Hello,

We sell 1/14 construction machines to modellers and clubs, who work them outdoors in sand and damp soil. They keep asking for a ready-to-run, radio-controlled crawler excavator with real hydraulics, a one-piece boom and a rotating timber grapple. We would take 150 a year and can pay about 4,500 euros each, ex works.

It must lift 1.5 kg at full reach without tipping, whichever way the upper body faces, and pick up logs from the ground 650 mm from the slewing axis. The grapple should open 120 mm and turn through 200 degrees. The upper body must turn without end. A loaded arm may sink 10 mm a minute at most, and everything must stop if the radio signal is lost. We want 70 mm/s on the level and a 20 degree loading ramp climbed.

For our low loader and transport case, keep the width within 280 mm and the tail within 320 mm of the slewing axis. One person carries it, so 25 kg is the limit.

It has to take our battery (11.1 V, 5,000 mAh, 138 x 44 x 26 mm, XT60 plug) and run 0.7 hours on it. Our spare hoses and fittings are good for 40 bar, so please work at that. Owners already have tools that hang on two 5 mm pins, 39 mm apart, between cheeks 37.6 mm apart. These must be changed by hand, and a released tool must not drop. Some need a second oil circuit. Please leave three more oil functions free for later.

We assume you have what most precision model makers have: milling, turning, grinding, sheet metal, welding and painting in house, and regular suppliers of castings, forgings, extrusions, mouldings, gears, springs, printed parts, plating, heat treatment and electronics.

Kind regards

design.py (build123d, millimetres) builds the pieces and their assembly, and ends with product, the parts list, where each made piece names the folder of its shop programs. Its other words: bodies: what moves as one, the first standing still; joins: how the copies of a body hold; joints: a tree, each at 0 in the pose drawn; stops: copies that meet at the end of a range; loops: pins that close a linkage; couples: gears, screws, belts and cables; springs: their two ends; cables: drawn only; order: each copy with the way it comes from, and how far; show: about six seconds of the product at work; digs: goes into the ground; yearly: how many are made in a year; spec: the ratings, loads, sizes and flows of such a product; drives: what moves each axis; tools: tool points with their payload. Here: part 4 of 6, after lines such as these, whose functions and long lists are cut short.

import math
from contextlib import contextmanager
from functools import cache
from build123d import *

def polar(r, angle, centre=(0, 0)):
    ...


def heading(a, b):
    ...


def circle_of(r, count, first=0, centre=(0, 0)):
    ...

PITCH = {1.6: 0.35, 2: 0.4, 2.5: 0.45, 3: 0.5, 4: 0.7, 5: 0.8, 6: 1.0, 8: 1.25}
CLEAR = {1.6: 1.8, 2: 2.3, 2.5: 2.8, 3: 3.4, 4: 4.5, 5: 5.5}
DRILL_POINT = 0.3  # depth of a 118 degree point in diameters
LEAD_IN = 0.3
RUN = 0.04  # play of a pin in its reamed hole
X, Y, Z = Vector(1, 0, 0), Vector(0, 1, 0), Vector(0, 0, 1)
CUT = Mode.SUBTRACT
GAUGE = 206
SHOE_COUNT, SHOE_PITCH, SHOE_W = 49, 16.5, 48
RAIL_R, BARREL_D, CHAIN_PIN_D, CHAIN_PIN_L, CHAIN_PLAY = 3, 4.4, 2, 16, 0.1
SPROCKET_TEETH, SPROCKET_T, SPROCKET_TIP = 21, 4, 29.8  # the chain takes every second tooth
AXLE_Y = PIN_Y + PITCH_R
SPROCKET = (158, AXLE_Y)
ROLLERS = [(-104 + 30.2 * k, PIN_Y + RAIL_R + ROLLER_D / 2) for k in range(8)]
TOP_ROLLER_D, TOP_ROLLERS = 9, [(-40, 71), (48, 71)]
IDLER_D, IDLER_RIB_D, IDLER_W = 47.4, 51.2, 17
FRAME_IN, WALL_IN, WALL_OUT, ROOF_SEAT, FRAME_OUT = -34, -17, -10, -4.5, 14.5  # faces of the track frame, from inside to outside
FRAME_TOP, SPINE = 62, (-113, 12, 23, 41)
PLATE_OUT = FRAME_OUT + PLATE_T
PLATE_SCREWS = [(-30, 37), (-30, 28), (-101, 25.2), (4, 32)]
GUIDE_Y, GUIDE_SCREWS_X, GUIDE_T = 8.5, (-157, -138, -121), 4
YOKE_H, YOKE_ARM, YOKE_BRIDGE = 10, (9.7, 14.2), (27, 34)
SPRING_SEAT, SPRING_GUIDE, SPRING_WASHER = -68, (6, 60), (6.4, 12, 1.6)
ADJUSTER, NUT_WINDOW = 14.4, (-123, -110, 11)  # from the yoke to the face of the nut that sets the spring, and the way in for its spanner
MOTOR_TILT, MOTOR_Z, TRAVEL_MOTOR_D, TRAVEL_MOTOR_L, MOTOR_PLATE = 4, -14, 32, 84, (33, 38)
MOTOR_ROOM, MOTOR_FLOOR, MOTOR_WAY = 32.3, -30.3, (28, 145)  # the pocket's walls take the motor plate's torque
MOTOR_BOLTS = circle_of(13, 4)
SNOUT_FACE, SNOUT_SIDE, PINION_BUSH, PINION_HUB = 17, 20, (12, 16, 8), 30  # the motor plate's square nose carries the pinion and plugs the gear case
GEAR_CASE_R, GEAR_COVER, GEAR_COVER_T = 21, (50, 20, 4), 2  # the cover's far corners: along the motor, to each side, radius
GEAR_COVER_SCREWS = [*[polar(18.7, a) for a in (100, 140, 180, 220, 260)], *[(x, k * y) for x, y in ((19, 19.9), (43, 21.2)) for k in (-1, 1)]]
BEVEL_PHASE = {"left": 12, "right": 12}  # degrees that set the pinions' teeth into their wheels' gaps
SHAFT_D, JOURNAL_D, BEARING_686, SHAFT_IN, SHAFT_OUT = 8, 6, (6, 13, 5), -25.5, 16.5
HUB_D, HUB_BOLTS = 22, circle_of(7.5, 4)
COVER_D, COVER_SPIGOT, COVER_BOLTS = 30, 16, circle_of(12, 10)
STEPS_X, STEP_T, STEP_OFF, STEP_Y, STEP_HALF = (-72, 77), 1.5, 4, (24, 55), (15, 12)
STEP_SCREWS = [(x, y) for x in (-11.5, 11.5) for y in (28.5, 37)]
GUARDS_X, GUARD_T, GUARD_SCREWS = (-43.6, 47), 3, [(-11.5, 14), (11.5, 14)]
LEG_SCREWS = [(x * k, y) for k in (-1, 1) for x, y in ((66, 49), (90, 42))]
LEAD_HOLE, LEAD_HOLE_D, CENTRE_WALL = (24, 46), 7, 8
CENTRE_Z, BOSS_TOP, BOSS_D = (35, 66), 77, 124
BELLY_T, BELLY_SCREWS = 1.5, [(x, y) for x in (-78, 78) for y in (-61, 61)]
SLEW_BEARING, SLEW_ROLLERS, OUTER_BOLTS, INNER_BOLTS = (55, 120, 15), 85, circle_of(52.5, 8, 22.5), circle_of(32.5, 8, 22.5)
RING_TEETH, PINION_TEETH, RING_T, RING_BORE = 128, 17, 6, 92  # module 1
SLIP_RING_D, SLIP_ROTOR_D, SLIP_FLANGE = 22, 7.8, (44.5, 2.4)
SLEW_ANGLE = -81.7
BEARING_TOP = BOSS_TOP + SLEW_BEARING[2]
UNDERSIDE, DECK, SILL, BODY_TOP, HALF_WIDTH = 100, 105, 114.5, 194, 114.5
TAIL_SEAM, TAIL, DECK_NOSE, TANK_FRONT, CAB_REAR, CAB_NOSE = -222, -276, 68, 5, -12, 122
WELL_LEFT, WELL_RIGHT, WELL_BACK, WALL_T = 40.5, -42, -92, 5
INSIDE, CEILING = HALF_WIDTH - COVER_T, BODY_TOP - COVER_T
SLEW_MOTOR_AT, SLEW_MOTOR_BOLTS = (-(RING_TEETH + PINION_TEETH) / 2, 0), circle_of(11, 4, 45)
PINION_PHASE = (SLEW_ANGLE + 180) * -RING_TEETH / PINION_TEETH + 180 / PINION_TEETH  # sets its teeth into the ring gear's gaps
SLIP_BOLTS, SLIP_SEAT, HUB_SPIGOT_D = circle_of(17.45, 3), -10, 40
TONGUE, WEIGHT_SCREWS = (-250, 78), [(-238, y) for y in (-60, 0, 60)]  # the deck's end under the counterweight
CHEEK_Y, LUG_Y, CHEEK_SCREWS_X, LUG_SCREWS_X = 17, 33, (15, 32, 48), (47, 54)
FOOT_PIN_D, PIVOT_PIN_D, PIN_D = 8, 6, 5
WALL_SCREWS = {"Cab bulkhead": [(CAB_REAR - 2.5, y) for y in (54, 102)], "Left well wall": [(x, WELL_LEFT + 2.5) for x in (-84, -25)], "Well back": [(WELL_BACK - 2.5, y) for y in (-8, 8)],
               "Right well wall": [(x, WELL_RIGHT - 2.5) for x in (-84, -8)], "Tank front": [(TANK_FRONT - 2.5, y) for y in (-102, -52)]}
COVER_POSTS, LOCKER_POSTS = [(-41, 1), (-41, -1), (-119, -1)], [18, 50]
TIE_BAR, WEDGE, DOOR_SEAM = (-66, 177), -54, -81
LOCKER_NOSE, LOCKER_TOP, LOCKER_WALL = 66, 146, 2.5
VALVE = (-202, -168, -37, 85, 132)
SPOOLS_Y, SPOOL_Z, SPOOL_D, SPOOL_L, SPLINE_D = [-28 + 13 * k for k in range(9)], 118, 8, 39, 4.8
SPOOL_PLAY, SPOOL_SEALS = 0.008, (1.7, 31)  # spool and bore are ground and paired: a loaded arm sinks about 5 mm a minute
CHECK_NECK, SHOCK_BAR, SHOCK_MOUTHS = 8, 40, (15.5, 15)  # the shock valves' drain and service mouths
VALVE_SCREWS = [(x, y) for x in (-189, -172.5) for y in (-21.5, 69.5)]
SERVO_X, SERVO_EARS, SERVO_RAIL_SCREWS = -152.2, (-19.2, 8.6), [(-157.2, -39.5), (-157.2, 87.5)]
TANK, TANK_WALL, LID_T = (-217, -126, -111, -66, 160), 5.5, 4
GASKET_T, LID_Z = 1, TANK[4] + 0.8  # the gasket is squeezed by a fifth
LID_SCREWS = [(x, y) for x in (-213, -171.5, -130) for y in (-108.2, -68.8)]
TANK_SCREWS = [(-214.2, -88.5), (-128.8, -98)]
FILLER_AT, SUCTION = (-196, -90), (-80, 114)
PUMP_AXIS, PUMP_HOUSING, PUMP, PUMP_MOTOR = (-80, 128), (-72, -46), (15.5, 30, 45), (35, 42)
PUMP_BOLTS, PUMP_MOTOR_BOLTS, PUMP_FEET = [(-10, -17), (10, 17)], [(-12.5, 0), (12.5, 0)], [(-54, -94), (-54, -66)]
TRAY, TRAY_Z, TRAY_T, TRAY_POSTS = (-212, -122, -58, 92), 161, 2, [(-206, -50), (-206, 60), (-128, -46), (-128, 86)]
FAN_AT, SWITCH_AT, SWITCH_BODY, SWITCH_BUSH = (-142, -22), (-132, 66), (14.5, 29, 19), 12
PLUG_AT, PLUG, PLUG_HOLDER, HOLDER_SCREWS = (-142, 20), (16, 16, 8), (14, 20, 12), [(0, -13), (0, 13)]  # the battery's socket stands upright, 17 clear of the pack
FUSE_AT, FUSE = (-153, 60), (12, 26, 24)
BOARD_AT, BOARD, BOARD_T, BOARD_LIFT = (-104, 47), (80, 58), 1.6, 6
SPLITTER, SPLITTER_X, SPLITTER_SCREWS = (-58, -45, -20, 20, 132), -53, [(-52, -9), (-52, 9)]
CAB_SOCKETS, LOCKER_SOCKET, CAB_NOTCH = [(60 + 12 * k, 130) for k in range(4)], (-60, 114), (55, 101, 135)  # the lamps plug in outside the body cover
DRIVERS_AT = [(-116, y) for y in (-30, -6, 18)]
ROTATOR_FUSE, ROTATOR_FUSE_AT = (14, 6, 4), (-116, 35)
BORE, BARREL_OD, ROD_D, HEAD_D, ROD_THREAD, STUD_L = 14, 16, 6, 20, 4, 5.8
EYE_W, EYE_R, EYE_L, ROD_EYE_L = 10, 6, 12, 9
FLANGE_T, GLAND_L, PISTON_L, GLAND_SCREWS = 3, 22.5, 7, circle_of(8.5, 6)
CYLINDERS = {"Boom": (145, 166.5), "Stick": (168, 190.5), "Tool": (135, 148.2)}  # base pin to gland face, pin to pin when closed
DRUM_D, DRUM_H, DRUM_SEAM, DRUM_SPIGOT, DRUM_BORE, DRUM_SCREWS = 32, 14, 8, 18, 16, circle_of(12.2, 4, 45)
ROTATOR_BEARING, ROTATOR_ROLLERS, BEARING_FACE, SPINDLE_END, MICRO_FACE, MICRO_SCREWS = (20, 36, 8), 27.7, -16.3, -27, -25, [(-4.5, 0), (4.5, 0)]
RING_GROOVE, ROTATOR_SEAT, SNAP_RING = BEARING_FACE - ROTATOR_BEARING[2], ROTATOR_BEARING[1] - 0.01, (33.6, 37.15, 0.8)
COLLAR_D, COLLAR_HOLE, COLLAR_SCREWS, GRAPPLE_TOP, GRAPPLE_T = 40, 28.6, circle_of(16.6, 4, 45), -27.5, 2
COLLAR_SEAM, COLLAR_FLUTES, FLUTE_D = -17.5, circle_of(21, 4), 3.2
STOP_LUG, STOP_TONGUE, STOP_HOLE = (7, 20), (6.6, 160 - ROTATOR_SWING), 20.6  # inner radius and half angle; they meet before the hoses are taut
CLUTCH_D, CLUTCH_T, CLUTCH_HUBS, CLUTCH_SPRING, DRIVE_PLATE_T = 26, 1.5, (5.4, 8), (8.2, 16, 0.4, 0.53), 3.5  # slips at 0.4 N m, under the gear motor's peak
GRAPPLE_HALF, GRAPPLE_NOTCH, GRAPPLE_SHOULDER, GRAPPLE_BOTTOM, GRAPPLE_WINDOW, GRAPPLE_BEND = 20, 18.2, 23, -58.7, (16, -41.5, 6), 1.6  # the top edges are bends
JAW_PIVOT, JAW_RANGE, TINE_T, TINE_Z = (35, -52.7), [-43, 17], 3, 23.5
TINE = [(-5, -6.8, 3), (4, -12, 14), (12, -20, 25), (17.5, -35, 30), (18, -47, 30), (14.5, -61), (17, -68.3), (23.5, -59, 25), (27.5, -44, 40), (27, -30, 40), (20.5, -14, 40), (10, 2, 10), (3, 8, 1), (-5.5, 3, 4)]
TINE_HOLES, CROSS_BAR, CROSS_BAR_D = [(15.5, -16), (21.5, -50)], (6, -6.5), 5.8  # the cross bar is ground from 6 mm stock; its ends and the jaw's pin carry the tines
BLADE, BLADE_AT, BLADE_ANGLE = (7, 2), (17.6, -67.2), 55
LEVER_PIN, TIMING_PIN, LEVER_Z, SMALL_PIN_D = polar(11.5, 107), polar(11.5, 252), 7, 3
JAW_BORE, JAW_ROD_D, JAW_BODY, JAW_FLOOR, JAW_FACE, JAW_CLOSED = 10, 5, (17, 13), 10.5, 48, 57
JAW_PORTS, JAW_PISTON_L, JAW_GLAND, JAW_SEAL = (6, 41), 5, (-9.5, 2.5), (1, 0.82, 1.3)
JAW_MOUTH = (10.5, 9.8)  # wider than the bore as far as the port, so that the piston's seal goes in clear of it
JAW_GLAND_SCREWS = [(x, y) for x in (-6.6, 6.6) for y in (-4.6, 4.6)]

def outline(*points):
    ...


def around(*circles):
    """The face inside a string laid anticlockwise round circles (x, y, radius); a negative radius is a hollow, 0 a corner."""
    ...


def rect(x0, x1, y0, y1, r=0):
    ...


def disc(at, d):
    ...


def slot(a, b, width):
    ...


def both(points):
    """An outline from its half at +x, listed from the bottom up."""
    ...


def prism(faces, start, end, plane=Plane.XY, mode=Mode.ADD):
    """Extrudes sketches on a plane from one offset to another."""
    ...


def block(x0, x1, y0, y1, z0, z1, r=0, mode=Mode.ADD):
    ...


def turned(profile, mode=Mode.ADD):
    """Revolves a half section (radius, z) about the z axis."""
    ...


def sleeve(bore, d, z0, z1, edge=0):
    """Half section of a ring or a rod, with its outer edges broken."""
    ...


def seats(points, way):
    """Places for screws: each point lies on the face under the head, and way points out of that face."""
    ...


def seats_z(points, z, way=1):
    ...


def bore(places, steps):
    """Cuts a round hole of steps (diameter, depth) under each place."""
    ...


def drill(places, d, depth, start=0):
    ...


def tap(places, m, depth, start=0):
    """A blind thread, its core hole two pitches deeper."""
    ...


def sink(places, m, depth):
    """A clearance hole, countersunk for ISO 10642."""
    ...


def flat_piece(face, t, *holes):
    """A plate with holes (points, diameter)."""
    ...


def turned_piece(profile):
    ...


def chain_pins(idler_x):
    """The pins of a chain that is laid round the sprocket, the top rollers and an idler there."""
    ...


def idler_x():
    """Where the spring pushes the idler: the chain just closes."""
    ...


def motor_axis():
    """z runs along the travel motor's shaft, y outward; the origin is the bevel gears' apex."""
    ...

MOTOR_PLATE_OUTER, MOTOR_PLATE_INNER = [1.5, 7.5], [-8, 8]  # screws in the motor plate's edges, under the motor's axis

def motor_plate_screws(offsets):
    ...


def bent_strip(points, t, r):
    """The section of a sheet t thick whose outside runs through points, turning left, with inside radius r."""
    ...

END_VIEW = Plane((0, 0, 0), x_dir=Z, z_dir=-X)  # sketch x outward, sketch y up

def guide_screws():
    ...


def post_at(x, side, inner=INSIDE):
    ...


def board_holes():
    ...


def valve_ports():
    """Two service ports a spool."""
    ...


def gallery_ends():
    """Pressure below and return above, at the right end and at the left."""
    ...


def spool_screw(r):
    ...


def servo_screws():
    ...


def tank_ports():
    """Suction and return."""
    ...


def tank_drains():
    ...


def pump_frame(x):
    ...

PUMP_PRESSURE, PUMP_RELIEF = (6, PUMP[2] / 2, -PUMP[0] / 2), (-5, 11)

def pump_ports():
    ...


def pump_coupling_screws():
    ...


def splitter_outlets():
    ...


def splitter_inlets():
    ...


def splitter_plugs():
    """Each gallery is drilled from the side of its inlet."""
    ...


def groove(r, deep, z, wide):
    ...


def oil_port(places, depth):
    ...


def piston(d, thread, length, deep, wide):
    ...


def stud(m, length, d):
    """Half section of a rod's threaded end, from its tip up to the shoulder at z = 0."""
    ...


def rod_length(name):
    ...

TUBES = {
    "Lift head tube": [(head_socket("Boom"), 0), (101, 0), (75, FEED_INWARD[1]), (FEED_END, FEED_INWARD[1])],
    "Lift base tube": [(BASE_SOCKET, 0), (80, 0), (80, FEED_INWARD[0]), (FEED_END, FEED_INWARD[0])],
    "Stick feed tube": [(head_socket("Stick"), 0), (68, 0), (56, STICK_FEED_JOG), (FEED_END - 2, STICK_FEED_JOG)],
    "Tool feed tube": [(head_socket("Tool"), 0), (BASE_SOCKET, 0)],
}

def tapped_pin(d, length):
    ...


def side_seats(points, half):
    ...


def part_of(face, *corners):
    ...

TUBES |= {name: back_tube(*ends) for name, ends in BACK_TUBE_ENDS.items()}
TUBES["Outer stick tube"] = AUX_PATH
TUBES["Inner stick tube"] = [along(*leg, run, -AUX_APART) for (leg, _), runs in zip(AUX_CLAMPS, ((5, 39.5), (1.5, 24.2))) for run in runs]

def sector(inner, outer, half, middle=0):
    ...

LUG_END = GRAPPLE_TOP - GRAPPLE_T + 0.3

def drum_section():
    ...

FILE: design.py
def drum_lead_hole():
    return seats([(-DRUM_D / 2, 0, -3.5)], -X)


def make_rotator_drum():
    with BuildPart() as drum:
        turned(drum_section())
        prism(disc((0, 0), DRUM_D) - sector(STOP_LUG[0], DRUM_D, STOP_LUG[1], 90), LUG_END, SPINDLE_END, mode=CUT)  # leaves the stop lug
        tap(seats_z(DRUM_SCREWS, 0), 2.5, 6.3)
        drill(seats_z(MICRO_SCREWS, SPINDLE_END, -1), CLEAR[1.6], MICRO_FACE - SPINDLE_END)
        drill(drum_lead_hole(), 4, (DRUM_D - DRUM_BORE) / 2 + 1)
    return drum.part


def collar_section():
    r, seat, top, (_, ring, t) = COLLAR_D / 2, ROTATOR_SEAT / 2, -DRUM_H - 0.3, SNAP_RING
    return [(COLLAR_HOLE / 2, GRAPPLE_TOP), (r - 0.8, GRAPPLE_TOP), (r, GRAPPLE_TOP + 0.8), *groove(r, 0.3, COLLAR_SEAM, 0.5), (r, top - 0.5), (r - 0.5, top), (seat + LEAD_IN, top), (seat, top - LEAD_IN),
            *groove(seat, seat - ring / 2 - 0.025, BEARING_FACE + (t + 0.1) / 2, t + 0.1)[::-1], (seat, RING_GROOVE), (COLLAR_HOLE / 2, RING_GROOVE)]


def make_rotator_collar():
    with BuildPart() as collar:
        turned(collar_section())
        prism([disc(p, FLUTE_D) for p in COLLAR_FLUTES], GRAPPLE_TOP, -DRUM_H, mode=CUT)
        drill(seats_z(COLLAR_SCREWS, GRAPPLE_TOP, -1), 2.5, RING_GROOVE - GRAPPLE_TOP)
    return collar.part


def rotator_race(side):
    """The inner ring for -1, the outer for 1; the rollers are drawn with the inner."""
    (bore_d, d, wide), p, h, edge = ROTATOR_BEARING, ROTATOR_ROLLERS / 2, 2, 0.3
    rim, lip = (d if side > 0 else bore_d) / 2, p + side * 0.25
    return turned_piece([(lip, 0), (rim - side * edge, 0), (rim, edge), (rim, wide - edge), (rim - side * edge, wide), (lip, wide), (lip, wide / 2 + h), (lip + h, wide / 2), (lip, wide / 2 - h)])


def make_rotator_motor():
    with BuildPart() as motor:
        block(-6, 6, -5, 5, 0, 9, r=0.5)
        prism(part_of(disc((0, 0), 12), (-7, -5), (7, -5), (7, 5), (-7, 5)), 9, 24)
        prism(disc((0, 0), 4), -0.7, 0)
        prism([rect(x - 0.2, x + 0.2, -0.8, 0.8) for x in (-4.5, 4.5)], 24, 25.5)
        drill(seats_z([(0, 0)], -0.7, -1), 3.04, 4)
        drill(seats_z(MICRO_SCREWS, 0, -1), 1.6, 2.6)
    return motor.part


def make_rotator_motor_shaft():
    with BuildPart() as shaft:
        turned(sleeve(0, 3, -8, 3.25, 0.2))
        block(-2, 2, 1, 2, -8, -1.5, mode=CUT)
    return shaft.part


def clutch_section():
    """It lies against the underside of the grapple's frame, which is left bare there."""
    top, (neck, hub) = GRAPPLE_TOP - GRAPPLE_T, CLUTCH_HUBS
    low = top - DRIVE_PLATE_T + 0.1
    return [(0, low), (hub / 2 - LEAD_IN, low), (hub / 2, low + LEAD_IN), (hub / 2, top - CLUTCH_T), (CLUTCH_D / 2, top - CLUTCH_T), (CLUTCH_D / 2, top), (neck / 2, top), (neck / 2, SPINDLE_END - 0.3), (0, SPINDLE_END - 0.3)]


def clutch_bore():
    return part_of(disc((0, 0), 3.04), (-2, -2), (2, -2), (2, 1.02), (-2, 1.02))


def make_clutch_disc():
    with BuildPart() as clutch:
        turned(clutch_section())
        prism(clutch_bore(), GRAPPLE_TOP - GRAPPLE_T - DRIVE_PLATE_T, SPINDLE_END, mode=CUT)
    return clutch.part


def make_clutch_spring():
    bore_d, d, t, high = CLUTCH_SPRING
    return turned_piece([(d / 2, 0), (d / 2, t), (bore_d / 2, high), (bore_d / 2, high - t)])


def make_drive_plate():
    deep = CLUTCH_T + CLUTCH_SPRING[3] - 0.03
    with BuildPart() as plate:
        block(-16, 16, -16, 16, 0, DRIVE_PLATE_T, r=5)
        prism(disc((0, 0), CLUTCH_D + 0.4), DRIVE_PLATE_T - deep, DRIVE_PLATE_T, mode=CUT)
        drill(seats_z([(0, 0)], DRIVE_PLATE_T), CLUTCH_HUBS[1] + 0.1, DRIVE_PLATE_T)
        sink(seats_z(COLLAR_SCREWS, 0, -1), 2.5, DRIVE_PLATE_T)
    return plate.part


# ================================================================ Grapple
def make_grapple_frame():
    t, half, wide, (px, py) = GRAPPLE_T, GRAPPLE_HALF, GRAPPLE_SHOULDER, JAW_PIVOT
    fold, (window, level, high) = GRAPPLE_TOP - t - GRAPPLE_BEND, GRAPPLE_WINDOW
    flank = [(10, GRAPPLE_BOTTOM - 2, 1), (11, GRAPPLE_BOTTOM), (22, GRAPPLE_BOTTOM, 3), (26, py - 4.8, 3), (px + 5, py - 4.8, 4.8), (px + 5, py + 5, 4.8), (29, py + 6, 4), (wide, -37, 6), (wide, fold)]
    with BuildPart() as frame:
        prism(bent_strip([(half, fold), (half, GRAPPLE_TOP), (-half, GRAPPLE_TOP), (-half, fold)], t, GRAPPLE_BEND), -wide, wide, END_VIEW)
        for side in (-1, 1):
            prism(outline(*both(flank)), side * (half - t), side * half)
            prism(rect(*sorted((side * GRAPPLE_NOTCH, side * 30)), -13, 13, 2), -GRAPPLE_TOP - 1, t + 1 - GRAPPLE_TOP, Plane.XZ, CUT)
        prism(rect(-window, window, level - high / 2, level + high / 2, 2), -half, half, mode=CUT)
        drill(seats_z([JAW_PIVOT, (-px, py)], half), PIN_D, 2 * half)
        prism(disc((0, 0), STOP_HOLE) - sector(STOP_TONGUE[0], STOP_HOLE, STOP_TONGUE[1], 180), -GRAPPLE_TOP, t - GRAPPLE_TOP, Plane.XZ, CUT)  # leaves the tongue for the rotator's stop lug
        drill(seats([(x, GRAPPLE_TOP, z) for x, z in COLLAR_SCREWS], Y), CLEAR[2.5], t)
    return frame.part


def make_tine():
    with BuildPart() as tine:
        prism(outline(*TINE), 0, TINE_T)
        drill(seats_z([(0, 0), CROSS_BAR], TINE_T), PIN_D, TINE_T)
        drill(seats_z(TINE_HOLES, TINE_T), 2, TINE_T)
    return tine.part


def make_blade():
    return flat_piece(rect(0, BLADE[0], -TINE_Z, TINE_Z), BLADE[1])


def make_jaw_lever():
    shape = around((*TIMING_PIN, 3.4), (*CROSS_BAR, 5), (*LEVER_PIN, 3.6))
    return flat_piece(shape, GRAPPLE_T, ([(0, 0)], PIN_D), ([CROSS_BAR], CROSS_BAR_D), ([LEVER_PIN, TIMING_PIN], SMALL_PIN_D - 0.02))


def make_cross_bar():
    r, spigot, end = (CROSS_BAR_D + 0.03) / 2, (PIN_D + 0.03) / 2, TINE_Z + TINE_T
    half = [(r, TINE_Z - 0.5), (r - 0.1, TINE_Z), (spigot, TINE_Z), (spigot, end - LEAD_IN), (spigot - LEAD_IN, end), (0, end)]
    with BuildPart() as bar:
        turned([*[(x, -z) for x, z in half[::-1]], *half])
        tap(side_seats([(0, 0)], end), 3, 6.3)
    return bar.part


def make_jaw_pin():
    return tapped_pin(PIN_D - RUN, 2 * (TINE_Z + TINE_T))


def make_jaw_spacer():
    return turned_piece(sleeve(PIN_D + 0.1, 9, 0, TINE_Z - GRAPPLE_HALF - 0.3))


def on_jaw(point, side=1):
    return (side * (JAW_PIVOT[0] + point[0]), JAW_PIVOT[1] + point[1])


def make_timing_link():
    length = math.dist(on_jaw(TIMING_PIN), on_jaw(LEVER_PIN, -1))
    return flat_piece(slot((0, 0), (length, 0), 6.6), GRAPPLE_T, ([(0, 0), (length, 0)], SMALL_PIN_D + 0.1))


def make_lever_pin():
    r, near, far = (SMALL_PIN_D + 0.01) / 2, LEVER_Z + GRAPPLE_T, -LEVER_Z - 2 * GRAPPLE_T - 0.3
    return turned_piece([(0, far - 1), (2.5, far - 1), (2.5, far), (r, far), (r, near - LEAD_IN), (r - LEAD_IN, near), (0, near)])


def jaw_ports():
    wide, high = JAW_BODY
    return seats([(0, high / 2, JAW_PORTS[0])], Y)[0], seats([(wide / 2, 0, JAW_PORTS[1])], X)[0]


def make_jaw_barrel():
    (wide, high), (mouth, deep), neck = JAW_BODY, JAW_MOUTH, LEVER_Z - 0.2
    mouth = [(mouth + 2 * LEAD_IN, 0), (mouth, LEAD_IN), (mouth, deep), (JAW_BORE, deep + DRILL_POINT * (mouth - JAW_BORE))]
    with BuildPart() as body:
        prism(outline(*both([(neck, -3.6), (neck, 13), (wide / 2, 16), (wide / 2, JAW_FACE)])), -high / 2, high / 2, Plane.XZ)
        bore(seats_z([(0, 0)], JAW_FACE), [*mouth, (JAW_BORE, JAW_FACE - JAW_FLOOR), (4, JAW_FACE - JAW_FLOOR), (4, JAW_FACE - JAW_PORTS[0]), (0, JAW_FACE - JAW_PORTS[0] + 1.2)])
        oil_port(jaw_ports()[:1], high / 2 - 0.6)
        drill(jaw_ports()[1:], 4, 5.2)
        tap(seats_z(JAW_GLAND_SCREWS, JAW_FACE), 1.6, 3.4)
        drill(seats([(neck, 0, 0)], X), SMALL_PIN_D + 0.1, 2 * neck)
    return body.part


def jaw_gland_section():
    (back, front), (_, deep, wide), r, rod = JAW_GLAND, JAW_SEAL, JAW_MOUTH[0] / 2 - 0.025, JAW_ROD_D / 2
    return [(rod, back), (r - 1.2, back), (r - 1.2, -4.5), (r - LEAD_IN, -4.5), (r, LEAD_IN - 4.5), *groove(r, deep - 0.025, -2.3, wide), (r, 0), (11, 0), (11, front), (rod, front), *groove(rod, -deep, 0.5, wide)[::-1]]


def make_jaw_gland():
    wide, high = JAW_BODY
    with BuildPart() as gland:
        turned(jaw_gland_section())
        block(-wide / 2, wide / 2, -high / 2, high / 2, *JAW_GLAND, r=1.5, mode=Mode.INTERSECT)
        drill(seats_z(JAW_GLAND_SCREWS, JAW_GLAND[1]), CLEAR[1.6], JAW_GLAND[1])
    return gland.part


def make_jaw_piston():
    return piston(JAW_BORE, 3, JAW_PISTON_L, *JAW_SEAL[1:])


JAW_ROD_L = JAW_CLOSED - JAW_FLOOR - JAW_PISTON_L


def jaw_rod_section():
    r, end = (JAW_ROD_D - RUN) / 2, JAW_ROD_L + 4
    return [*stud(3, JAW_PISTON_L - 0.2, 2 * r), (r, end - 0.6), (r - 0.6, end), (0, end)]


def make_jaw_rod():
    with BuildPart() as ram:
        turned(jaw_rod_section())
        drill(seats([(JAW_ROD_D / 2, 0, JAW_ROD_L)], X), SMALL_PIN_D + 0.1, JAW_ROD_D)
    return ram.part


# ================================================================ Assembly: each copy with its body, its way in and its joins
PLACES, BODIES, JOINS, STEPS = {}, {"undercarriage": []}, [], [[]]
JOINTS, LOOPS, COUPLES, DRIVES, SPRINGS, STOPS, CABLES = [], [], [], [], [], [], []
HOME = Location()
FLIP = Rot(180, 0, 0)


class Link:
    """A body and the frame in which its pieces are placed."""

    def __init__(self, body, frame):
        self.body, self.frame = body, frame

    def at(self, *p):
        return [round(v, 4) for v in (self.frame * Pos(*p)).position]

    def way(self, v):
        return [round(c, 6) for c in (self.frame * Pos(Vector(v))).position - self.frame.position]

    def sub(self, place=HOME, body=None):
        return Link(body or self.body, self.frame * place)

    def lay(self, piece, place=HOME):
        PLACES.setdefault(piece, []).append(self.frame * place)
        BODIES.setdefault(self.body, []).append(f"{piece}-{len(PLACES[piece])}")
        return BODIES[self.body][-1]

    def step(self, names, way=None, travel=60, path=None, **more):
        moves = {"path": [self.way(move) for move in path]} if path else {"from": self.way(Vector(way).normalized()), "travel": travel} if way is not None else {}
        STEPS[-1].append({"put": list(names), **moves, **more})

    def put(self, piece, places=HOME, way=None, travel=60, join=None, **more):
        names = [self.lay(piece, p) for p in (places if isinstance(places, list) else [places])]
        self.step(names, way, travel, **more)
        JOINS.extend([name, *join] for name in names if join)
        return names if isinstance(places, list) else names[0]

    def insert(self, piece, places, travel=30, join=None):
        """Pieces that go in along their own z axis."""
        ways = {}
        for place in places:
            ways.setdefault(tuple(round(c, 5) for c in Plane(place).z_dir), []).append(place)
        return [name for way, same in ways.items() for name in self.put(piece, same, way, travel, join)]

    def screws(self, kind, m, length, places):
        return self.insert(f"{kind} screw M{m:g}x{length:g}", places, length + 12)

    @contextmanager
    def group(self, name, way=None, travel=60, **more):
        STEPS.append([])
        yield
        steps = STEPS.pop()
        STEPS[-1].append({"group": name, "steps": steps})
        self.step(["@" + name], way, travel, **more)

    def joint(self, name, moves, at, axis, kind="hinge", **more):
        JOINTS.append({"name": name, "type": kind, "on": self.body, "moves": moves.body, "at": self.at(*at), "axis": self.way(axis), **more})

    def loop(self, other, at, axis):
        LOOPS.append({"between": [self.body, other.body], "at": self.at(*at), "axis": self.way(axis)})

    def point(self, at, way):
        """A point of a cable."""
        return [self.body, self.at(*at), self.way(Vector(way).normalized())]


def cable(d, finish, *through):
    CABLES.append({"d": d, "finish": finish, "through": list(through)})


def copies(piece, shape):
    return [place * shape for place in PLACES[piece]]


def made(material, finish, *names, **more):
    return {name: {"folder": name.lower().replace(" ", "_"), "material": material, "finish": finish, **more} for name in names}


def bought(what, material, finish, grams, **more):
    return {"bought": what, "material": material, "finish": finish, "grams": grams, **more}


def threads(m, places, depth, male=False, pitch=None):
    return [{"male": male, "d": m, "pitch": pitch or PITCH[m], "from": list(p.position), "to": list((p * Pos(0, 0, -depth)).position)} for p in places]


ALU, STAINLESS, STEEL, TURNING_STEEL, BRASS = "aluminium 6061-T6", "stainless steel 304", "mild steel S235", "free-cutting steel 11SMnPb30", "brass C360"
PIN_STEEL, TOUGH_STEEL = "stainless steel 420", "alloy steel 42CrMo4"  # both are bought quenched and tempered, to 600 MPa yield or more
BLUE, BLACK, WHITE, BRIGHT = "#1d1c45 paint", "#111114 paint", "#f4f4f0 paint", "stainless steel"
PIECES = {}

# ---- Undercarriage
PIECES |= made(ALU, BLACK, "Centre frame", "Left track frame", "Right track frame", "Drive cover", "Gear cover", "Left motor plate", "Right motor plate")
PIECES |= made(ALU, BLACK, "Idler yoke", threads=threads(SPRING_GUIDE[0], seats([(YOKE_BRIDGE[1], 0, 0)], X), YOKE_BRIDGE[1] - YOKE_BRIDGE[0]))
PIECES |= made(STAINLESS, BLACK, "Left track plate", "Right track plate", "Belly plate", "Track guard", "Step foot")
PIECES |= made(STAINLESS, BRIGHT, "Step", "Guide rail") | made(STAINLESS, "steel", "Sprocket")
PIECES |= made("steel C45", "blackened steel", "Chain shoe", "Ring gear", "Sprocket shaft")
PIECES |= made(TURNING_STEEL, "blackened steel", "Idler", "Bottom roller", "Top roller")
PIECES |= made("stainless steel 303", BRIGHT, "Roller axle", "Top roller axle")
PIECES |= made("spring steel", "steel", "Idler spring")
TRAVEL_MOTOR = "brushless planetary gear motor 32 mm, 12 V 2.5 A, 60 rpm, 1.8 N m"
BEVEL_SET = "bevel gear set 2:1, module 1, 15 and 30 teeth, with D-bores 6 and 8 and a ground hub of 12"
SLEW_UNIT = "bolted crossed roller bearing 55 x 120 x 15, static 29.5 kN"

PIECES |= {
    "Travel motor": bought(TRAVEL_MOTOR, "steel", "steel", 270, threads=threads(3, seats_z(MOTOR_BOLTS, 0), 6)),
    "Travel motor shaft": bought(TRAVEL_MOTOR, "steel C45", "steel", 6),
    "Bevel wheel": bought(BEVEL_SET, "steel C45", "blackened steel", 24),
    "Bevel pinion": bought(BEVEL_SET, "steel C45", "blackened steel", 13),
    "Pinion bush": bought("oil-filled bronze bush 12 x 16 x 8", "sintered bronze", "bronze", 4.6),
    "Gear shim": bought("shim ring 6 x 9 x 1", "steel", "steel", 0.3),
    "Slew bearing outer ring": bought(SLEW_UNIT, "bearing steel", "blackened steel", 631),
    "Slew bearing inner ring": bought(SLEW_UNIT, "bearing steel", "ground steel", 369, threads=threads(5, seats_z(INNER_BOLTS, SLEW_BEARING[2]), SLEW_BEARING[2])),
    "Bearing 686": {"bought": "BEARING 686"},
    "Chain pin": bought("hardened dowel pin 2 m6 x 16, steel, ISO 8734", "hardened steel, 60 HRC", "ground steel", 0.39),
    "Master pin": bought("slotted spring pin ISO 8752 2 x 16, heavy duty, 2.82 kN", "spring steel", "blackened steel", 0.236),
    "Idler axle": {"bought": "ISO2338 6x28"},
    "Spring guide": {"bought": "ROD M6x60"},
    "Tension nut": {"bought": "ISO7040 M6"},
    "Spring washer": {"bought": "ISO7089 M6"},
    "Idler shim": bought("shim ring 6 x 8 x 1", "steel", "steel", 0.2),
    "Long cable bush": bought("rubber cable bush for a 7 mm hole", "rubber EPDM", "black rubber", 0.3),
}
base = Link("undercarriage", HOME)
centre = base.put("Centre frame")
TRACKS = {}
for side, hand in ((1, "left"), (-1, "right")):
    track = TRACKS[hand] = base.sub(Pos(0, -side * GAUGE / 2, 0) * Rot(90, 0, 0))
    out = Z * side
    facing = HOME if side > 0 else Rot(0, 180, 0)  # for pieces that are the same both ways round

    def on_face(points, z, way=1):
        return seats_z(points, side * z, side * way)

    def round_place(at, z=0):
        return Pos(*at, side * z) * facing

    drive, slider, wheel = (track.sub(body=f"{hand} {name}") for name in ("sprocket", "idler yoke", "idler"))
    frame = track.put(f"{hand.capitalize()} track frame", way=out)
    track.screws("Sunk", 4, 12, on_face(LEG_SCREWS, MOTOR_FLOOR))
    track.insert("Long cable bush", on_face([LEAD_HOLE], FRAME_IN - CENTRE_WALL, -1), 14, (centre, "glue"))
    hub = drive.sub(round_place(SPROCKET))
    with track.group(f"{hand} sprocket", out):
        hub.put("Sprocket shaft")
        hub.put("Sprocket", Pos(0, 0, -SPROCKET_T / 2) * Rot(0, 0, -90), -Z)
        hub.screws("Cap", 3, 8, seats_z(HUB_BOLTS, SPROCKET_T / 2 + 4))
    bevel = hub.put("Bevel wheel", Pos(0, 0, MOTOR_Z), -Z)
    hub.put("Gear shim", Pos(0, 0, SHAFT_IN), -Z)
    axis = motor_axis() if side > 0 else Pos(0, 0, -2 * MOTOR_Z) * motor_axis()
    case = track.sub(axis * Pos(0, 0, -MOTOR_PLATE[1]))
    rotor = track.sub(axis * Rot(0, 0, BEVEL_PHASE[hand]), f"{hand} motor shaft")
    with track.group(f"{hand} travel motor", path=[Vector(*polar(22, 180 - MOTOR_TILT)), out * 60]):
        motor, motor_shaft = case.lay("Travel motor"), rotor.lay("Travel motor shaft", Pos(0, 0, -MOTOR_PLATE[1]))
        case.step([motor, motor_shaft])
        with case.group(f"{hand} motor plate", Z):
            plate = case.put(f"{hand.capitalize()} motor plate")
            case.put("Pinion bush", Pos(0, 0, MOTOR_PLATE[1] - SNOUT_FACE - PINION_BUSH[2]), Z, join=(plate, "press"))
        case.screws("Button", 3, 10, seats_z(MOTOR_BOLTS, MOTOR_PLATE[1] - MOTOR_PLATE[0]))
        pinion = rotor.put("Bevel pinion", way=Z, join=(motor_shaft, "glue"))  # the flat drives it; retaining compound holds it against the flat's end
    track.screws("Sunk", 3, 8, on_face(motor_plate_screws(MOTOR_PLATE_INNER), FRAME_IN, -1))
    lid = track.sub(Plane((*SPROCKET, side * FRAME_IN), x_dir=Vector(*polar(1, 180 - MOTOR_TILT)), z_dir=out).location)
    with lid.group(f"{hand} gear cover", -Z, 30):
        cover = lid.put("Gear cover")
        lid.put("Bearing 686", Pos(0, 0, SHAFT_IN - FRAME_IN - BEARING_686[2]), Z, join=(cover, "press"))
    lid.screws("Cap", 1.6, 6, seats_z(GEAR_COVER_SCREWS, -GEAR_COVER_T, -1))
    idle = (idler_x(), AXLE_Y)
    with track.group(f"{hand} idler", out):
        yoke = slider.put("Idler yoke", Pos(*idle))
        nut_face = idle[0] + YOKE_BRIDGE[1] + ADJUSTER
        guide = slider.put("Spring guide", seats([(idle[0] + YOKE_BRIDGE[0] + SPRING_GUIDE[1], AXLE_Y, 0)], X)[0], X, join=(yoke, "glue"))  # threadlocker
        slider.put("Tension nut", seats([(nut_face, AXLE_Y, 0)], -X)[0], X)  # run back to the yoke while the chain goes on, then wound up to the preload
        slider.put("Spring washer", seats([(nut_face, AXLE_Y, 0)], X)[0], X)
        spring = track.put("Idler spring", seats([(nut_face + SPRING_WASHER[2], AXLE_Y, 0)], X)[0], X)
        with track.group(f"{hand} idler wheel", -X):
            idler = wheel.put("Idler", Pos(*idle))
            for way in (1, -1):
                wheel.insert("Bearing 686", seats_z([idle], way * (IDLER_W / 2 - BEARING_686[2]), way), join=(idler, "press"))
        slider.put("Idler shim", [*seats_z([idle], IDLER_W / 2 + 0.1), *seats_z([idle], -IDLER_W / 2 - 0.1, -1)], -X)
        slider.put("Idler axle", Pos(*idle, -14), Z, join=(yoke, "press"))
    for k, at in enumerate([*ROLLERS, *TOP_ROLLERS], 1):
        axle_name, roller_name = ("Roller axle", "Bottom roller") if at in ROLLERS else ("Top roller axle", "Top roller")
        rolling = track.sub(body=f"{hand} roller {k}")
        with track.group(rolling.body, out):
            JOINS.append([track.put(axle_name, round_place(at)), frame, "press"])
            rolling.put(roller_name, round_place(at), -out, 40)
        track.joint(rolling.body, rolling, (*at, 0), Z)
    # The shoes swing on their pins and travel with the sprocket; they are listed with the undercarriage
    pins = chain_pins(idler_x())[0]
    first = min(range(SHOE_COUNT), key=lambda k: math.dist(pins[k], (0, FRAME_TOP)))  # the chain is closed between the top rollers
    pins, shoes = pins[first:-1] + pins[:first + 1], []
    with track.group(f"{hand} chain", in_place="wound"):  # pinned on the bench, each pin flush with an anvil, then laid round the wheels
        for a, b in zip(pins, pins[1:]):
            last = {"aside": {shoes[0]: track.way(Y * -9)}} if len(shoes) == SHOE_COUNT - 1 else {}  # the free end sags while the last shoe goes in
            shoes.append(track.put("Chain shoe", Pos(*a) * Rot(0, 0, heading(a, b)), Vector(*polar(1, heading(a, b) - 90)), 14, **last))
        chain = track.put("Chain pin", [Pos(*p, -CHAIN_PIN_L / 2) for p in pins[1:-1]], Z, 40)
    chain.append(track.put("Master pin", Pos(*pins[-1], CHAIN_PIN_L / 2), out, 40))
    JOINS += [[pin, shoe, "press"] for pin, shoe in zip(chain, shoes)]
    with track.group(f"{hand} track plate", out):
        track.put(f"{hand.capitalize()} track plate")
        track.put("Guide rail", [Pos(0, AXLE_Y + k * GUIDE_Y, side * (FRAME_OUT - GUIDE_T / 2) - GUIDE_T / 2) for k in (-1, 1)], -out)
        track.screws("Sunk", 2, 6, on_face(guide_screws(), PLATE_OUT))
        for x in STEPS_X:
            track.put("Step foot", [round_place((x + u, 0), PLATE_OUT) for u, _ in STEP_SCREWS[::2]], out)
            track.put("Step", round_place((x, 0), PLATE_OUT + STEP_OFF), out)
            track.screws("Cap", 2, 8, on_face([(x + u, y) for u, y in STEP_SCREWS], PLATE_OUT + STEP_OFF + STEP_T))
        for x in GUARDS_X:
            track.put("Track guard", round_place((x, 0), PLATE_OUT), out)
            track.screws("Cap", 2, 5, on_face([(x + u, y) for u, y in GUARD_SCREWS], PLATE_OUT + GUARD_T))
    track.screws("Sunk", 2, 6, on_face(PLATE_SCREWS, PLATE_OUT))
    track.screws("Cap", 2, 6, on_face(motor_plate_screws(MOTOR_PLATE_OUTER), PLATE_OUT))
    with track.group(f"{hand} drive cover", out):
        cover = track.put("Drive cover", round_place(SPROCKET, PLATE_OUT))
        track.put("Bearing 686", round_place(SPROCKET, SHAFT_OUT), -out, join=(cover, "press"))
    track.screws("Cap", 2, 6, on_face([(SPROCKET[0] + x, AXLE_Y + y) for x, y in COVER_BOLTS], PLATE_OUT + 4))
    track.joint(f"{hand} track", drive, (*SPROCKET, 0), Z)
    recoil = round(SPRING_SEAT - idle[0] - YOKE_BRIDGE[0] - SPRING_GUIDE[1], 2)  # the spring presses the idler into the chain, and gives way to a stone
    track.joint(f"{hand} tensioner", slider, (*idle, 0), X, "slide", range=[0, recoil])
    foremost = min(range(SHOE_COUNT), key=lambda k: pins[k][0] + pins[k + 1][0])
    STOPS += [{"joint": f"{hand} tensioner", "at": 0, "between": [idler, shoes[foremost]]}, {"joint": f"{hand} tensioner", "at": recoil, "between": [guide, frame]}]
    SPRINGS.append({"copy": spring, "from": [track.body, track.at(SPRING_SEAT, AXLE_Y, 0)], "to": [slider.body, track.at(nut_face + SPRING_WASHER[2], AXLE_Y, 0)]})
    slider.joint(f"{hand} idler", wheel, (*idle, 0), Z)
    case.joint(f"{hand} travel motor", rotor, (0, 0, 0), Z)
    COUPLES.append({"follows": f"{hand} travel motor", "drive": f"{hand} track", "ratio": -2 * side, "between": [pinion, bevel]})
    DRIVES.append({"joint": f"{hand} track", "by": [motor, motor_shaft], "rated": 3.3, "peak": 6, "speed": 180})
base.put("Belly plate", Pos(0, 0, CENTRE_Z[0] - BELLY_T), -Z, 20)
base.screws("Button", 3, 6, seats_z(BELLY_SCREWS, CENTRE_Z[0] - BELLY_T, -1))

# ---- Slewing ring
PRINTED = "PA12"
PIECES |= made(ALU, BLACK, "Slew hub") | made("steel C45", "blackened steel", "Slew pinion")
PIECES |= made(ALU, BLUE, "Deck", "Boom cheek", "Cylinder lug", "Cab bulkhead", "Left well wall", "Right well wall", "Well back", "Tank front", "Cab base")
PIECES |= made(ALU, "aluminium", "Sill post", "Tie bar", "Oil splitter", "Servo rail", "Tank", "Tank lid", "Pump housing", "Battery tray")
PIECES |= made("cast iron", BLUE, "Counterweight") | made("aluminium 5052-H32", BLUE, "Body cover") | made(PRINTED, BLUE, "Locker") | made(PRINTED, WHITE, "Cab shell", "Cab door")
PIECES |= made(PRINTED, BLACK, "Hood", "Shoulder cap", "Cab front", "Wiper", "Door handle", "Antenna", "Beacon foot") | made(PRINTED, "grey paint", "Seat")
PIECES |= made(STAINLESS, BLACK, "Grille", "Door latch", "Locker door", "Locker step", "Handrail", "Knee rail", "Grab rail", "Cab rail", "Door frame", "Quarter frame", "Right frame", "Roof plate")
PIECES |= made("acrylic", "clear", "Windscreen", "Door pane", "Quarter pane", "Right pane", "Rear pane")
PIECES |= made("cast iron", "blackened steel", "Valve block") | made(PIN_STEEL, "ground steel", "Valve spool")
PIECES |= made("rubber NBR", "black rubber", "Tank gasket") | made("foam", "black foam", "Battery pad") | made("FR4", "green plastic", "Power board")
SLIP_RING = "capsule slip ring 22 mm with flange 44.5, 6 circuits of 5 A"
SLEW_MOTOR = "brushed gear motor of 28 mm with three planetary stages, 12 V 1.2 A, 60 rpm, 0.6 N m"
SERVO = "hobby servo micro 16 g, metal gears, 5 V, 0.3 N m"
GEAR_PUMP = "hydraulic gear pump 0.16 cm3 a turn, 80 bar, 45 x 30 x 15.5"
OUTRUNNER = "brushless outrunner motor 3542, 380 KV, 12 V 8 A, shaft 5"
LAMP_CONNECTOR, XT60 = "keyed two-pole plug and panel socket for a 6 mm hole, 1 A", "XT60 plug and socket, 30 A, the socket in an upright holder"
DOOR_HINGE = "model maker's miniature hinge 15 x 4.8"
NICKEL = "nickel"
ORIGIN = seats_z([(0, 0)], 0)
FINE_M6 = threads(6, ORIGIN, 3.4, True, 0.75)
PIECES |= {
    "Slip ring stator": bought(SLIP_RING, "ABS", "black plastic", 16), "Slip ring rotor": bought(SLIP_RING, "ABS", "black plastic", 3),
    "Slew motor": bought(SLEW_MOTOR, "steel and zinc", "steel", 171, threads=threads(3, seats_z(SLEW_MOTOR_BOLTS, 0), 5)),
    "Slew motor shaft": bought(SLEW_MOTOR, "steel C45", "steel", 5),
    "Servo": bought(SERVO, "PA6-GF30", "black plastic", 15.3), "Servo output": bought(SERVO, "brass", "brass", 0.7),
    "Pump": bought(GEAR_PUMP, "steel", "steel", 140, threads=threads(6, pump_ports()[:2], 4.5, pitch=0.75) + threads(4, pump_ports()[2:], 4.5)),
    "Pump shaft": bought(GEAR_PUMP, "steel C45", "steel", 3),
    "Pump motor stator": bought(OUTRUNNER, "aluminium", "red paint", 80, threads=threads(3, seats_z(PUMP_MOTOR_BOLTS, 0, -1), 5)),
    "Pump motor rotor": bought(OUTRUNNER, "steel", "blackened steel", 60),
    "Relief valve": bought("relief valve cartridge M6 x 0.75, set to 40 bar", "brass", "brass", 9, threads=FINE_M6),
    "Pressure gauge": bought("pressure gauge 23 mm, 0 to 60 bar, on a swivel banjo M6 x 0.75", "brass", "chrome", 31, threads=FINE_M6),
    "Strainer": bought("suction strainer M6 x 0.75, 100 micron", "brass", "brass", 4, threads=threads(6, ORIGIN, 2, True, 0.75)),
    "Filler": bought("filler neck M8 with breather cap", "aluminium", "black paint", 6, threads=threads(8, ORIGIN, LID_T, True)),
    "Hose nipple M5": bought("hose nipple M5 with sleeve nut, for 3 mm hose", "brass", NICKEL, 2.5, threads=threads(5, ORIGIN, 3.4, True)),
    "Hose nipple M6": bought("hose nipple M6 x 0.75 with sleeve nut, for 4 mm hose", "brass", NICKEL, 2.8, threads=FINE_M6),
    "Port plug M5": bought("port plug M5 with seal", "brass", NICKEL, 1, threads=threads(5, ORIGIN, 3.4, True)),
    "Port plug M6": bought("port plug M6 x 0.75 with seal", "brass", NICKEL, 1.4, threads=FINE_M6),
    "Supply banjo": bought("swivel banjo M4 with sleeve nut, for 4 mm hose", "brass", NICKEL, 4.5, threads=threads(4, ORIGIN, 3.3, True)),
    "Check valve": bought("swivel elbow M6 x 0.75 with ball check valve, opening at 0.5 bar, and sleeve nut for 4 mm hose", "brass", NICKEL, 8, threads=threads(6, ORIGIN, 3.3, True, 0.75)),
    "Shock valve": bought(f"port relief and suction valve M5, set to {SHOCK_BAR} bar, with swivel drain and sleeve nuts for 3 mm hose", "brass", NICKEL, 9, threads=threads(5, ORIGIN, 3.4, True)),
    "Pump coupling": bought("Oldham coupling 12 x 18 for shafts of 5, 1 N m, takes 0.6 of offset", "aluminium", "aluminium", 4.5, threads=threads(3, pump_coupling_screws(), 3.5)),
    "Rotator fuse": bought("in-line resettable fuse in a sleeve, holds 0.5 A, trips at 1 A", "PA6", "black plastic", 0.6),
    "Spool seal": {"bought": "ORING 6x1", "material": "rubber NBR"},
    "Tray post": bought("hexagon standoff M3 male, M2.5 female, 56 long", "brass", "brass", 9, threads=threads(3, ORIGIN, 4.5, True) + threads(2.5, seats_z([(0, 0)], TRAY_Z - DECK), 5)),
    "Board post": bought("hexagon standoff M3 male, M2.5 female, 6 long", "brass", "brass", 1, threads=threads(3, ORIGIN, 4.5, True) + threads(2.5, seats_z([(0, 0)], BOARD_LIFT), 5)),
    "Battery": bought("lithium polymer battery 3S 11.1 V 5000 mAh with protection board and thermistor", "lithium cells", "#24408e plastic", 390),
    "Battery strap": bought("hook-and-loop strap 12 x 200", "fabric", "black fabric", 2),
    "Lamp socket": bought(LAMP_CONNECTOR, "PA6", "black plastic", 0.4), "Lamp plug": bought(LAMP_CONNECTOR, "PA6", "black plastic", 0.3),
    "Door hinge": bought(DOOR_HINGE, "brass", BLACK, 0.5), "Door hinge leaf": bought(DOOR_HINGE, "brass", BLACK, 0.25),
    "Hood magnet": {"bought": "MAGNET 6x2"}, "Door magnet": {"bought": "MAGNET 3x1"}, "Striker disc": bought("zinc-plated steel counter disc 8 x 1 for magnets", "steel", "zinc steel", 0.4),
    "Fan": bought("fan 30 x 30 x 10, 12 V 1 W", "ABS", "black plastic", 8),
    "Main switch": bought("toggle switch, 25 A at 12 V, bush M12 x 0.75", "steel", "chrome", 22, threads=threads(SWITCH_BUSH, seats_z([(0, 0)], 9), 9 + TRAY_T, True, 0.75)),
    "Switch nut": bought("panel nut M12 x 0.75", "brass", NICKEL, 1.2, threads=threads(SWITCH_BUSH, seats_z([(0, 0)], 2.4), 2.4, pitch=0.75)),
    "Battery socket": bought(XT60, "PA6", "yellow plastic", 7), "Battery plug": bought(XT60, "PA6", "yellow plastic", 3.5),
    "Main fuse": bought("in-line holder with mini blade fuse 25 A", "PA6", "black plastic", 9),
    "Receiver": bought("radio receiver 2.4 GHz, 16 channels, 5 V, with failsafe", "ABS", "black plastic", 16),
    "Pump controller": bought("brushless speed controller 3S 60 A with low-voltage cut-off", "aluminium", "red paint", 55),
    "Track controller": bought("reversing brushless speed controller 3S 10 A", "aluminium", "blue plastic", 14),
    "Slew controller": bought("two-channel brushed speed controller 3S 5 A, with a 6 V limit for the rotator", "aluminium", "blue plastic", 14),
    "LED lamp": bought("LED lamp 13 x 6, warm white, 3 V 20 mA", "PC", "#ffe2a0 plastic", 0.3),
    "Beacon": bought("LED beacon 10 mm, amber, flashing, 3 V 20 mA", "PC", "#ff9a00 plastic", 1),
}
upper = Link("upper body", Rot(0, 0, SLEW_ANGLE))
outer_ring, inner_ring = base.lay("Slew bearing outer ring", Pos(0, 0, BOSS_TOP)), upper.lay("Slew bearing inner ring", Pos(0, 0, BOSS_TOP))
base.step([outer_ring, inner_ring], Z)
ring_gear = base.put("Ring gear", Pos(0, 0, BEARING_TOP), Z)
base.screws("Sunk", 5, 30, seats_z(OUTER_BOLTS, BEARING_TOP + RING_T))
with upper.group("slew hub", Z):
    upper.put("Slew hub", Pos(0, 0, BEARING_TOP))
    slip_rotor = base.lay("Slip ring rotor", Pos(0, 0, BEARING_TOP + SLIP_SEAT))
    upper.step([upper.lay("Slip ring stator", Pos(0, 0, BEARING_TOP + SLIP_SEAT)), slip_rotor], -Z)
    upper.screws("Button", 5, 10, seats_z(SLIP_BOLTS, BEARING_TOP + SLIP_SEAT - SLIP_FLANGE[1], -1))
JOINS.append([slip_rotor, centre, "glue"])  # bedded in silicone
base.joint("slew", upper, (0, 0, BOSS_TOP), Z)


# ---- The deck is fitted out on the bench
def from_below(points, length=10):
    upper.screws("Sunk", 3, length, seats_z(points, UNDERSIDE, -1))


CHECK_SEAT = Plane(gallery_ends()[0].position, x_dir=X, z_dir=-Y).location
SHOCK_SEATS = [Plane((*p, VALVE[4]), x_dir=-Y, z_dir=Z).location for p in valve_ports()[:2]]
CAB_SOCKET_SEATS, LOCKER_SOCKET_SEATS = seats([(CAB_REAR, *p) for p in CAB_SOCKETS], X), seats([(TANK_FRONT, *LOCKER_SOCKET)], X)
with upper.group("deck", Z, 120):
    deck = upper.put("Deck")
    valve = upper.put("Valve block", way=Z)
    from_below(VALVE_SCREWS)
    upper.put("Servo rail", way=Z)
    from_below(SERVO_RAIL_SCREWS)
    for k, y in enumerate(SPOOLS_Y):
        seat = Plane((SERVO_X, y, SPOOL_Z), x_dir=-Z, z_dir=-X).location
        turning = upper.sub(Plane((VALVE[0], y, SPOOL_Z), x_dir=Z, z_dir=X).location, f"spool {k + 1}")
        with upper.group(f"spool {k + 1}", X):
            turning.put("Valve spool")
            turning.put("Spool seal", Pos(0, 0, SPOOL_SEALS[1]), in_place="opened")
        turning.put("Spool seal", Pos(0, 0, SPOOL_SEALS[0]), in_place="opened")  # fitted with the spool pushed 2.5 out at the far end, so that no seal passes a port
        servo, output = upper.lay("Servo", seat), upper.sub(body=turning.body).lay("Servo output", seat)
        upper.step([servo, output], X)
        turning.screws("Set", 2, 2, spool_screw((SPLINE_D - 0.03) / 2 + 2))
        upper.joint(f"valve {k + 1}", turning, (VALVE[0], y, SPOOL_Z), X, range=[-45, 45])
        DRIVES.append({"joint": f"valve {k + 1}", "by": [servo, output], "rated": 0.15, "peak": 0.3, "speed": 375})
    upper.screws("Cap", 2, 6, seats([(SERVO_X, *p) for p in servo_screws()], X))
    upper.insert("Hose nipple M5", seats_z(valve_ports()[2:10], VALVE[4]))
    upper.insert("Port plug M5", seats_z(valve_ports()[10:], VALVE[4]))
    upper.insert("Shock valve", SHOCK_SEATS)
    upper.insert("Hose nipple M6", gallery_ends()[1:2])
    upper.insert("Check valve", [CHECK_SEAT])
    upper.put("Pressure gauge", Plane(gallery_ends()[2].position, x_dir=-X, z_dir=Y).location, Y)
    upper.insert("Port plug M6", gallery_ends()[3:], 8)
    with upper.group("tank", Z, 80):
        upper.put("Tank")
        upper.insert("Strainer", seats([(TANK[1] - TANK_WALL, *SUCTION)], -X))
        upper.insert("Hose nipple M6", tank_ports())
        upper.insert("Hose nipple M5", tank_drains())
        upper.put("Tank gasket", Pos(0, 0, TANK[4]), Z)
        upper.put("Tank lid", Pos(0, 0, LID_Z), Z)
        upper.screws("Cap", 2.5, 10, seats_z(LID_SCREWS, LID_Z + LID_T))
        upper.insert("Filler", seats_z([FILLER_AT], LID_Z + LID_T))
    from_below(TANK_SCREWS)
    pump_side, motor_side = upper.sub(pump_frame(PUMP_HOUSING[0])), upper.sub(pump_frame(PUMP_HOUSING[1]))
    pump_shaft = pump_side.sub(body="pump shaft")
    with upper.group("pump", Z, 80):
        upper.put("Pump housing")
        with upper.group("pump motor", X):
            pump_stator, pump_rotor = motor_side.lay("Pump motor stator"), motor_side.sub(body="pump shaft").lay("Pump motor rotor")
            upper.step([pump_stator, pump_rotor])
            pump_shaft.put("Pump coupling", way=-Z)
            pump_shaft.screws("Set", 3, 4, pump_coupling_screws()[1:])
        pump_side.screws("Sunk", 3, 30, seats_z(PUMP_MOTOR_BOLTS, 0, -1))
        upper.step([pump_side.lay("Pump"), pump_shaft.lay("Pump shaft")], -X)
        pump_side.screws("Cap", 3, 20, seats_z(PUMP_BOLTS, -PUMP[0], -1))
        pump_shaft.screws("Set", 3, 4, pump_coupling_screws()[:1])
        pump_side.insert("Hose nipple M6", pump_ports()[:1])
        pump_side.insert("Relief valve", pump_ports()[1:2])
        pump_side.put("Supply banjo", Plane(PUMP_PRESSURE, x_dir=-Z, z_dir=Y).location, Y)
    from_below(PUMP_FEET)
    pump_side.joint("pump", pump_shaft, (0, 0, 0), Z)
    DRIVES.append({"joint": "pump", "by": [pump_stator, pump_rotor], "rated": 0.18, "peak": 0.4, "speed": 23000})
    slew_case = upper.sub(Pos(*SLEW_MOTOR_AT, DECK) * FLIP)
    slew_shaft = slew_case.sub(Rot(0, 0, PINION_PHASE), "slew pinion")
    slew_motor, slew_output = slew_case.lay("Slew motor"), slew_shaft.lay("Slew motor shaft")
    upper.step([slew_motor, slew_output], Z, 40)
    from_below([(SLEW_MOTOR_AT[0] + x, y) for x, y in SLEW_MOTOR_BOLTS], 8)
    slew_pinion = slew_shaft.put("Slew pinion", way=Z)
    slew_shaft.screws("Set", 3, 4, seats([(0, 6.5, 14.4)], Y))
    for side in (-1, 1):
        upper.put("Boom cheek", Pos(0, side * (CHEEK_Y + WALL_T / 2), 0), Z)
        from_below([(x, side * (CHEEK_Y + WALL_T / 2)) for x in CHEEK_SCREWS_X])
        upper.put("Cylinder lug", Pos(0, side * (LUG_Y + WALL_T / 2), 0), Z)
        from_below([(x, side * (LUG_Y + WALL_T / 2)) for x in LUG_SCREWS_X], 8)
    for x, side, inner in [(*p, INSIDE) for p in COVER_POSTS] + [(x, -1, HALF_WIDTH - LOCKER_WALL) for x in LOCKER_POSTS]:
        upper.put("Sill post", Pos(*post_at(x, side, inner)), Z)
        from_below([post_at(x, side, inner)])
    with upper.group("oil splitter", Z):
        upper.put("Oil splitter")
        upper.insert("Hose nipple M5", [*splitter_outlets(), *splitter_inlets()])
        upper.insert("Port plug M5", splitter_plugs())
    from_below(SPLITTER_SCREWS)
    upper.insert("Board post", seats_z(board_holes(), DECK))
    upper.put("Power board", Pos(*BOARD_AT, DECK + BOARD_LIFT), Z)
    upper.screws("Cap", 2.5, 6, seats_z(board_holes(), DECK + BOARD_LIFT + BOARD_T))
    upper.put("Track controller", [Pos(*p, DECK) for p in DRIVERS_AT[:2]], Z, join=(deck, "glue"))  # on foam tape
    upper.put("Slew controller", Pos(*DRIVERS_AT[2], DECK), Z, join=(deck, "glue"))
    upper.put("Rotator fuse", Pos(*ROTATOR_FUSE_AT, DECK), Z, join=(deck, "glue"))
    with upper.group("left well wall", Z, 100):
        wall = upper.put("Left well wall")
        upper.put("Tie bar", seats([(TIE_BAR[0], WELL_LEFT + WALL_T, TIE_BAR[1])], Y)[0], Y)
        upper.screws("Sunk", 2, 10, seats([(TIE_BAR[0], WELL_LEFT, TIE_BAR[1])], -Y))
        upper.put("Receiver", Plane((-56, WELL_LEFT + WALL_T, 156), x_dir=X, z_dir=Y).location, Y, join=(wall, "glue"))
    with upper.group("right well wall", Z, 100):
        wall = upper.put("Right well wall")
        upper.put("Pump controller", Plane((-40, WELL_RIGHT - WALL_T, 172), x_dir=X, z_dir=-Y).location, -Y, join=(wall, "glue"))
    for piece, sockets in (("Cab bulkhead", CAB_SOCKET_SEATS), ("Well back", []), ("Tank front", LOCKER_SOCKET_SEATS)):
        wall = upper.put(piece, way=Z, travel=100)
        upper.insert("Lamp socket", sockets, 12, (wall, "glue"))
    from_below(sum(WALL_SCREWS.values(), []))
    upper.put("Counterweight", way=-X)
    upper.screws("Sunk", 4, 12, seats_z(WEIGHT_SCREWS, UNDERSIDE, -1))
upper.screws("Cap", 5, 25, seats_z(INNER_BOLTS, DECK))
slew_case.joint("slew motor", slew_shaft, (0, 0, 0), Z)
COUPLES.append({"follows": "slew motor", "drive": "slew", "ratio": -RING_TEETH / PINION_TEETH, "between": [slew_pinion, ring_gear]})
DRIVES.append({"joint": "slew", "by": [slew_motor, slew_output], "rated": 4, "peak": 8, "speed": 47})
upper.insert("Tray post", seats_z(TRAY_POSTS, DECK), 70)
with upper.group("battery tray", Z):
    tray = upper.put("Battery tray", Pos(0, 0, TRAY_Z))
    upper.put("Main switch", Pos(*SWITCH_AT, TRAY_Z + TRAY_T), -Z)
    upper.put("Switch nut", Pos(*SWITCH_AT, TRAY_Z + TRAY_T), Z)
    upper.put("Fan", Pos(*FAN_AT, TRAY_Z + TRAY_T), Z)
    upper.screws("Cap", 2, 12, seats_z(circle_of(17, 4, 45, FAN_AT), TRAY_Z + TRAY_T + 10))
    upper.put("Main fuse", Pos(*FUSE_AT, TRAY_Z + TRAY_T), Z, join=(tray, "glue"))  # on foam tape, its cap upward
    upper.put("Battery socket", Pos(*PLUG_AT, TRAY_Z + TRAY_T), Z)
    upper.screws("Cap", 2, 4, [Pos(*PLUG_AT) * p for p in seats_z(HOLDER_SCREWS, TRAY_Z + TRAY_T + 2)])
upper.screws("Sunk", 2.5, 6, seats_z(TRAY_POSTS, TRAY_Z + TRAY_T))
upper.put("Battery pad", Pos(0, 0, TRAY_Z + TRAY_T), Z, join=(tray, "glue"))

# ---- Cylinders, tubes and pins
PIECES |= made(STEEL, BLACK, "Cylinder base", "Tool cylinder base", "Boom barrel", "Stick barrel", "Tool barrel", "Cylinder head", "Port boss")
PIECES |= made(STEEL, "blackened steel", "Tube tie") | made(BRASS, BLACK, "Gland") | made(PRINTED, BLACK, "Feed clip") | made(STAINLESS, BRIGHT, "Keeper", *TUBES)
PIECES |= made(BRASS, "brass", "Piston", threads=threads(ROD_THREAD, seats_z([(0, 0)], PISTON_L), PISTON_L))
PIECES |= made(STEEL, "blackened steel", "Rod eye", threads=threads(ROD_THREAD, seats_z([(0, 0)], -ROD_EYE_L, -1), ROD_EYE_L - PIN_D / 2))
for name in CYLINDERS:
    PIECES |= made("stainless steel 303", "chrome", f"{name} rod", threads=threads(ROD_THREAD, [*ORIGIN, *seats_z([(0, 0)], rod_length(name), -1)], STUD_L, True))
M4_STUD = threads(4, ORIGIN, 3.3, True)
PIECES |= {
    "Piston seal": {"bought": "ORING 11x1.5", "material": "rubber NBR"},
    "Rod seal": {"bought": "ORING 5.5x1.5", "material": "rubber NBR"},
    "Banjo": bought("swivel banjo M4 with solder socket for 4 mm tube", "brass", NICKEL, 4.5, threads=M4_STUD),
    "Long banjo": bought("swivel banjo M4, long neck, with solder socket for 4 mm tube", "brass", NICKEL, 5, threads=M4_STUD),
    "Long hose banjo": bought("swivel banjo M4, long neck, with sleeve nut for 3 mm hose", "brass", NICKEL, 5, threads=M4_STUD),
    "Hose banjo": bought("swivel banjo M4 with sleeve nut, for 3 mm hose", "brass", NICKEL, 4.5, threads=M4_STUD),
    "Double banjo": bought("double swivel banjo M4, with solder socket for 4 mm tube and sleeve nut for 3 mm hose", "brass", NICKEL, 9, threads=M4_STUD),
    "Tube union": bought("solder union with sleeve nut, 4 mm tube to 3 mm hose", "brass", NICKEL, 2),
    "Quick coupling": bought("self-sealing quick coupling with its plug, 4 mm tube to 3 mm hose, 60 bar", "brass", NICKEL, 7),
    "Guarded union": bought("solder union with sleeve nut and wire guard, 4 mm tube to 3 mm hose", "brass", NICKEL, 3.2),
    "Tall banjo": bought("swivel banjo M4, neck 10, with sleeve nut for 3 mm hose", "brass", NICKEL, 6, threads=M4_STUD),
}
arm = upper.sub(Rot(90, 0, 0))  # x forward, y up, z to the right


def placed(point, origin, angle):
    return polar(math.hypot(*point), angle + heading((0, 0), point), origin)


def tube_end(name, last=True):
    """The place of a fitting on a tube's end, z outward."""
    a, b = TUBES[name][-2:] if last else TUBES[name][1::-1]
    return Plane((*b[:2], 0), x_dir=Z, z_dir=Vector(*polar(1, heading(a, b)))).location


def solder(link, piece, place, tube, way):
    return link.put(piece, place, way, 12, (tube, "solder"))
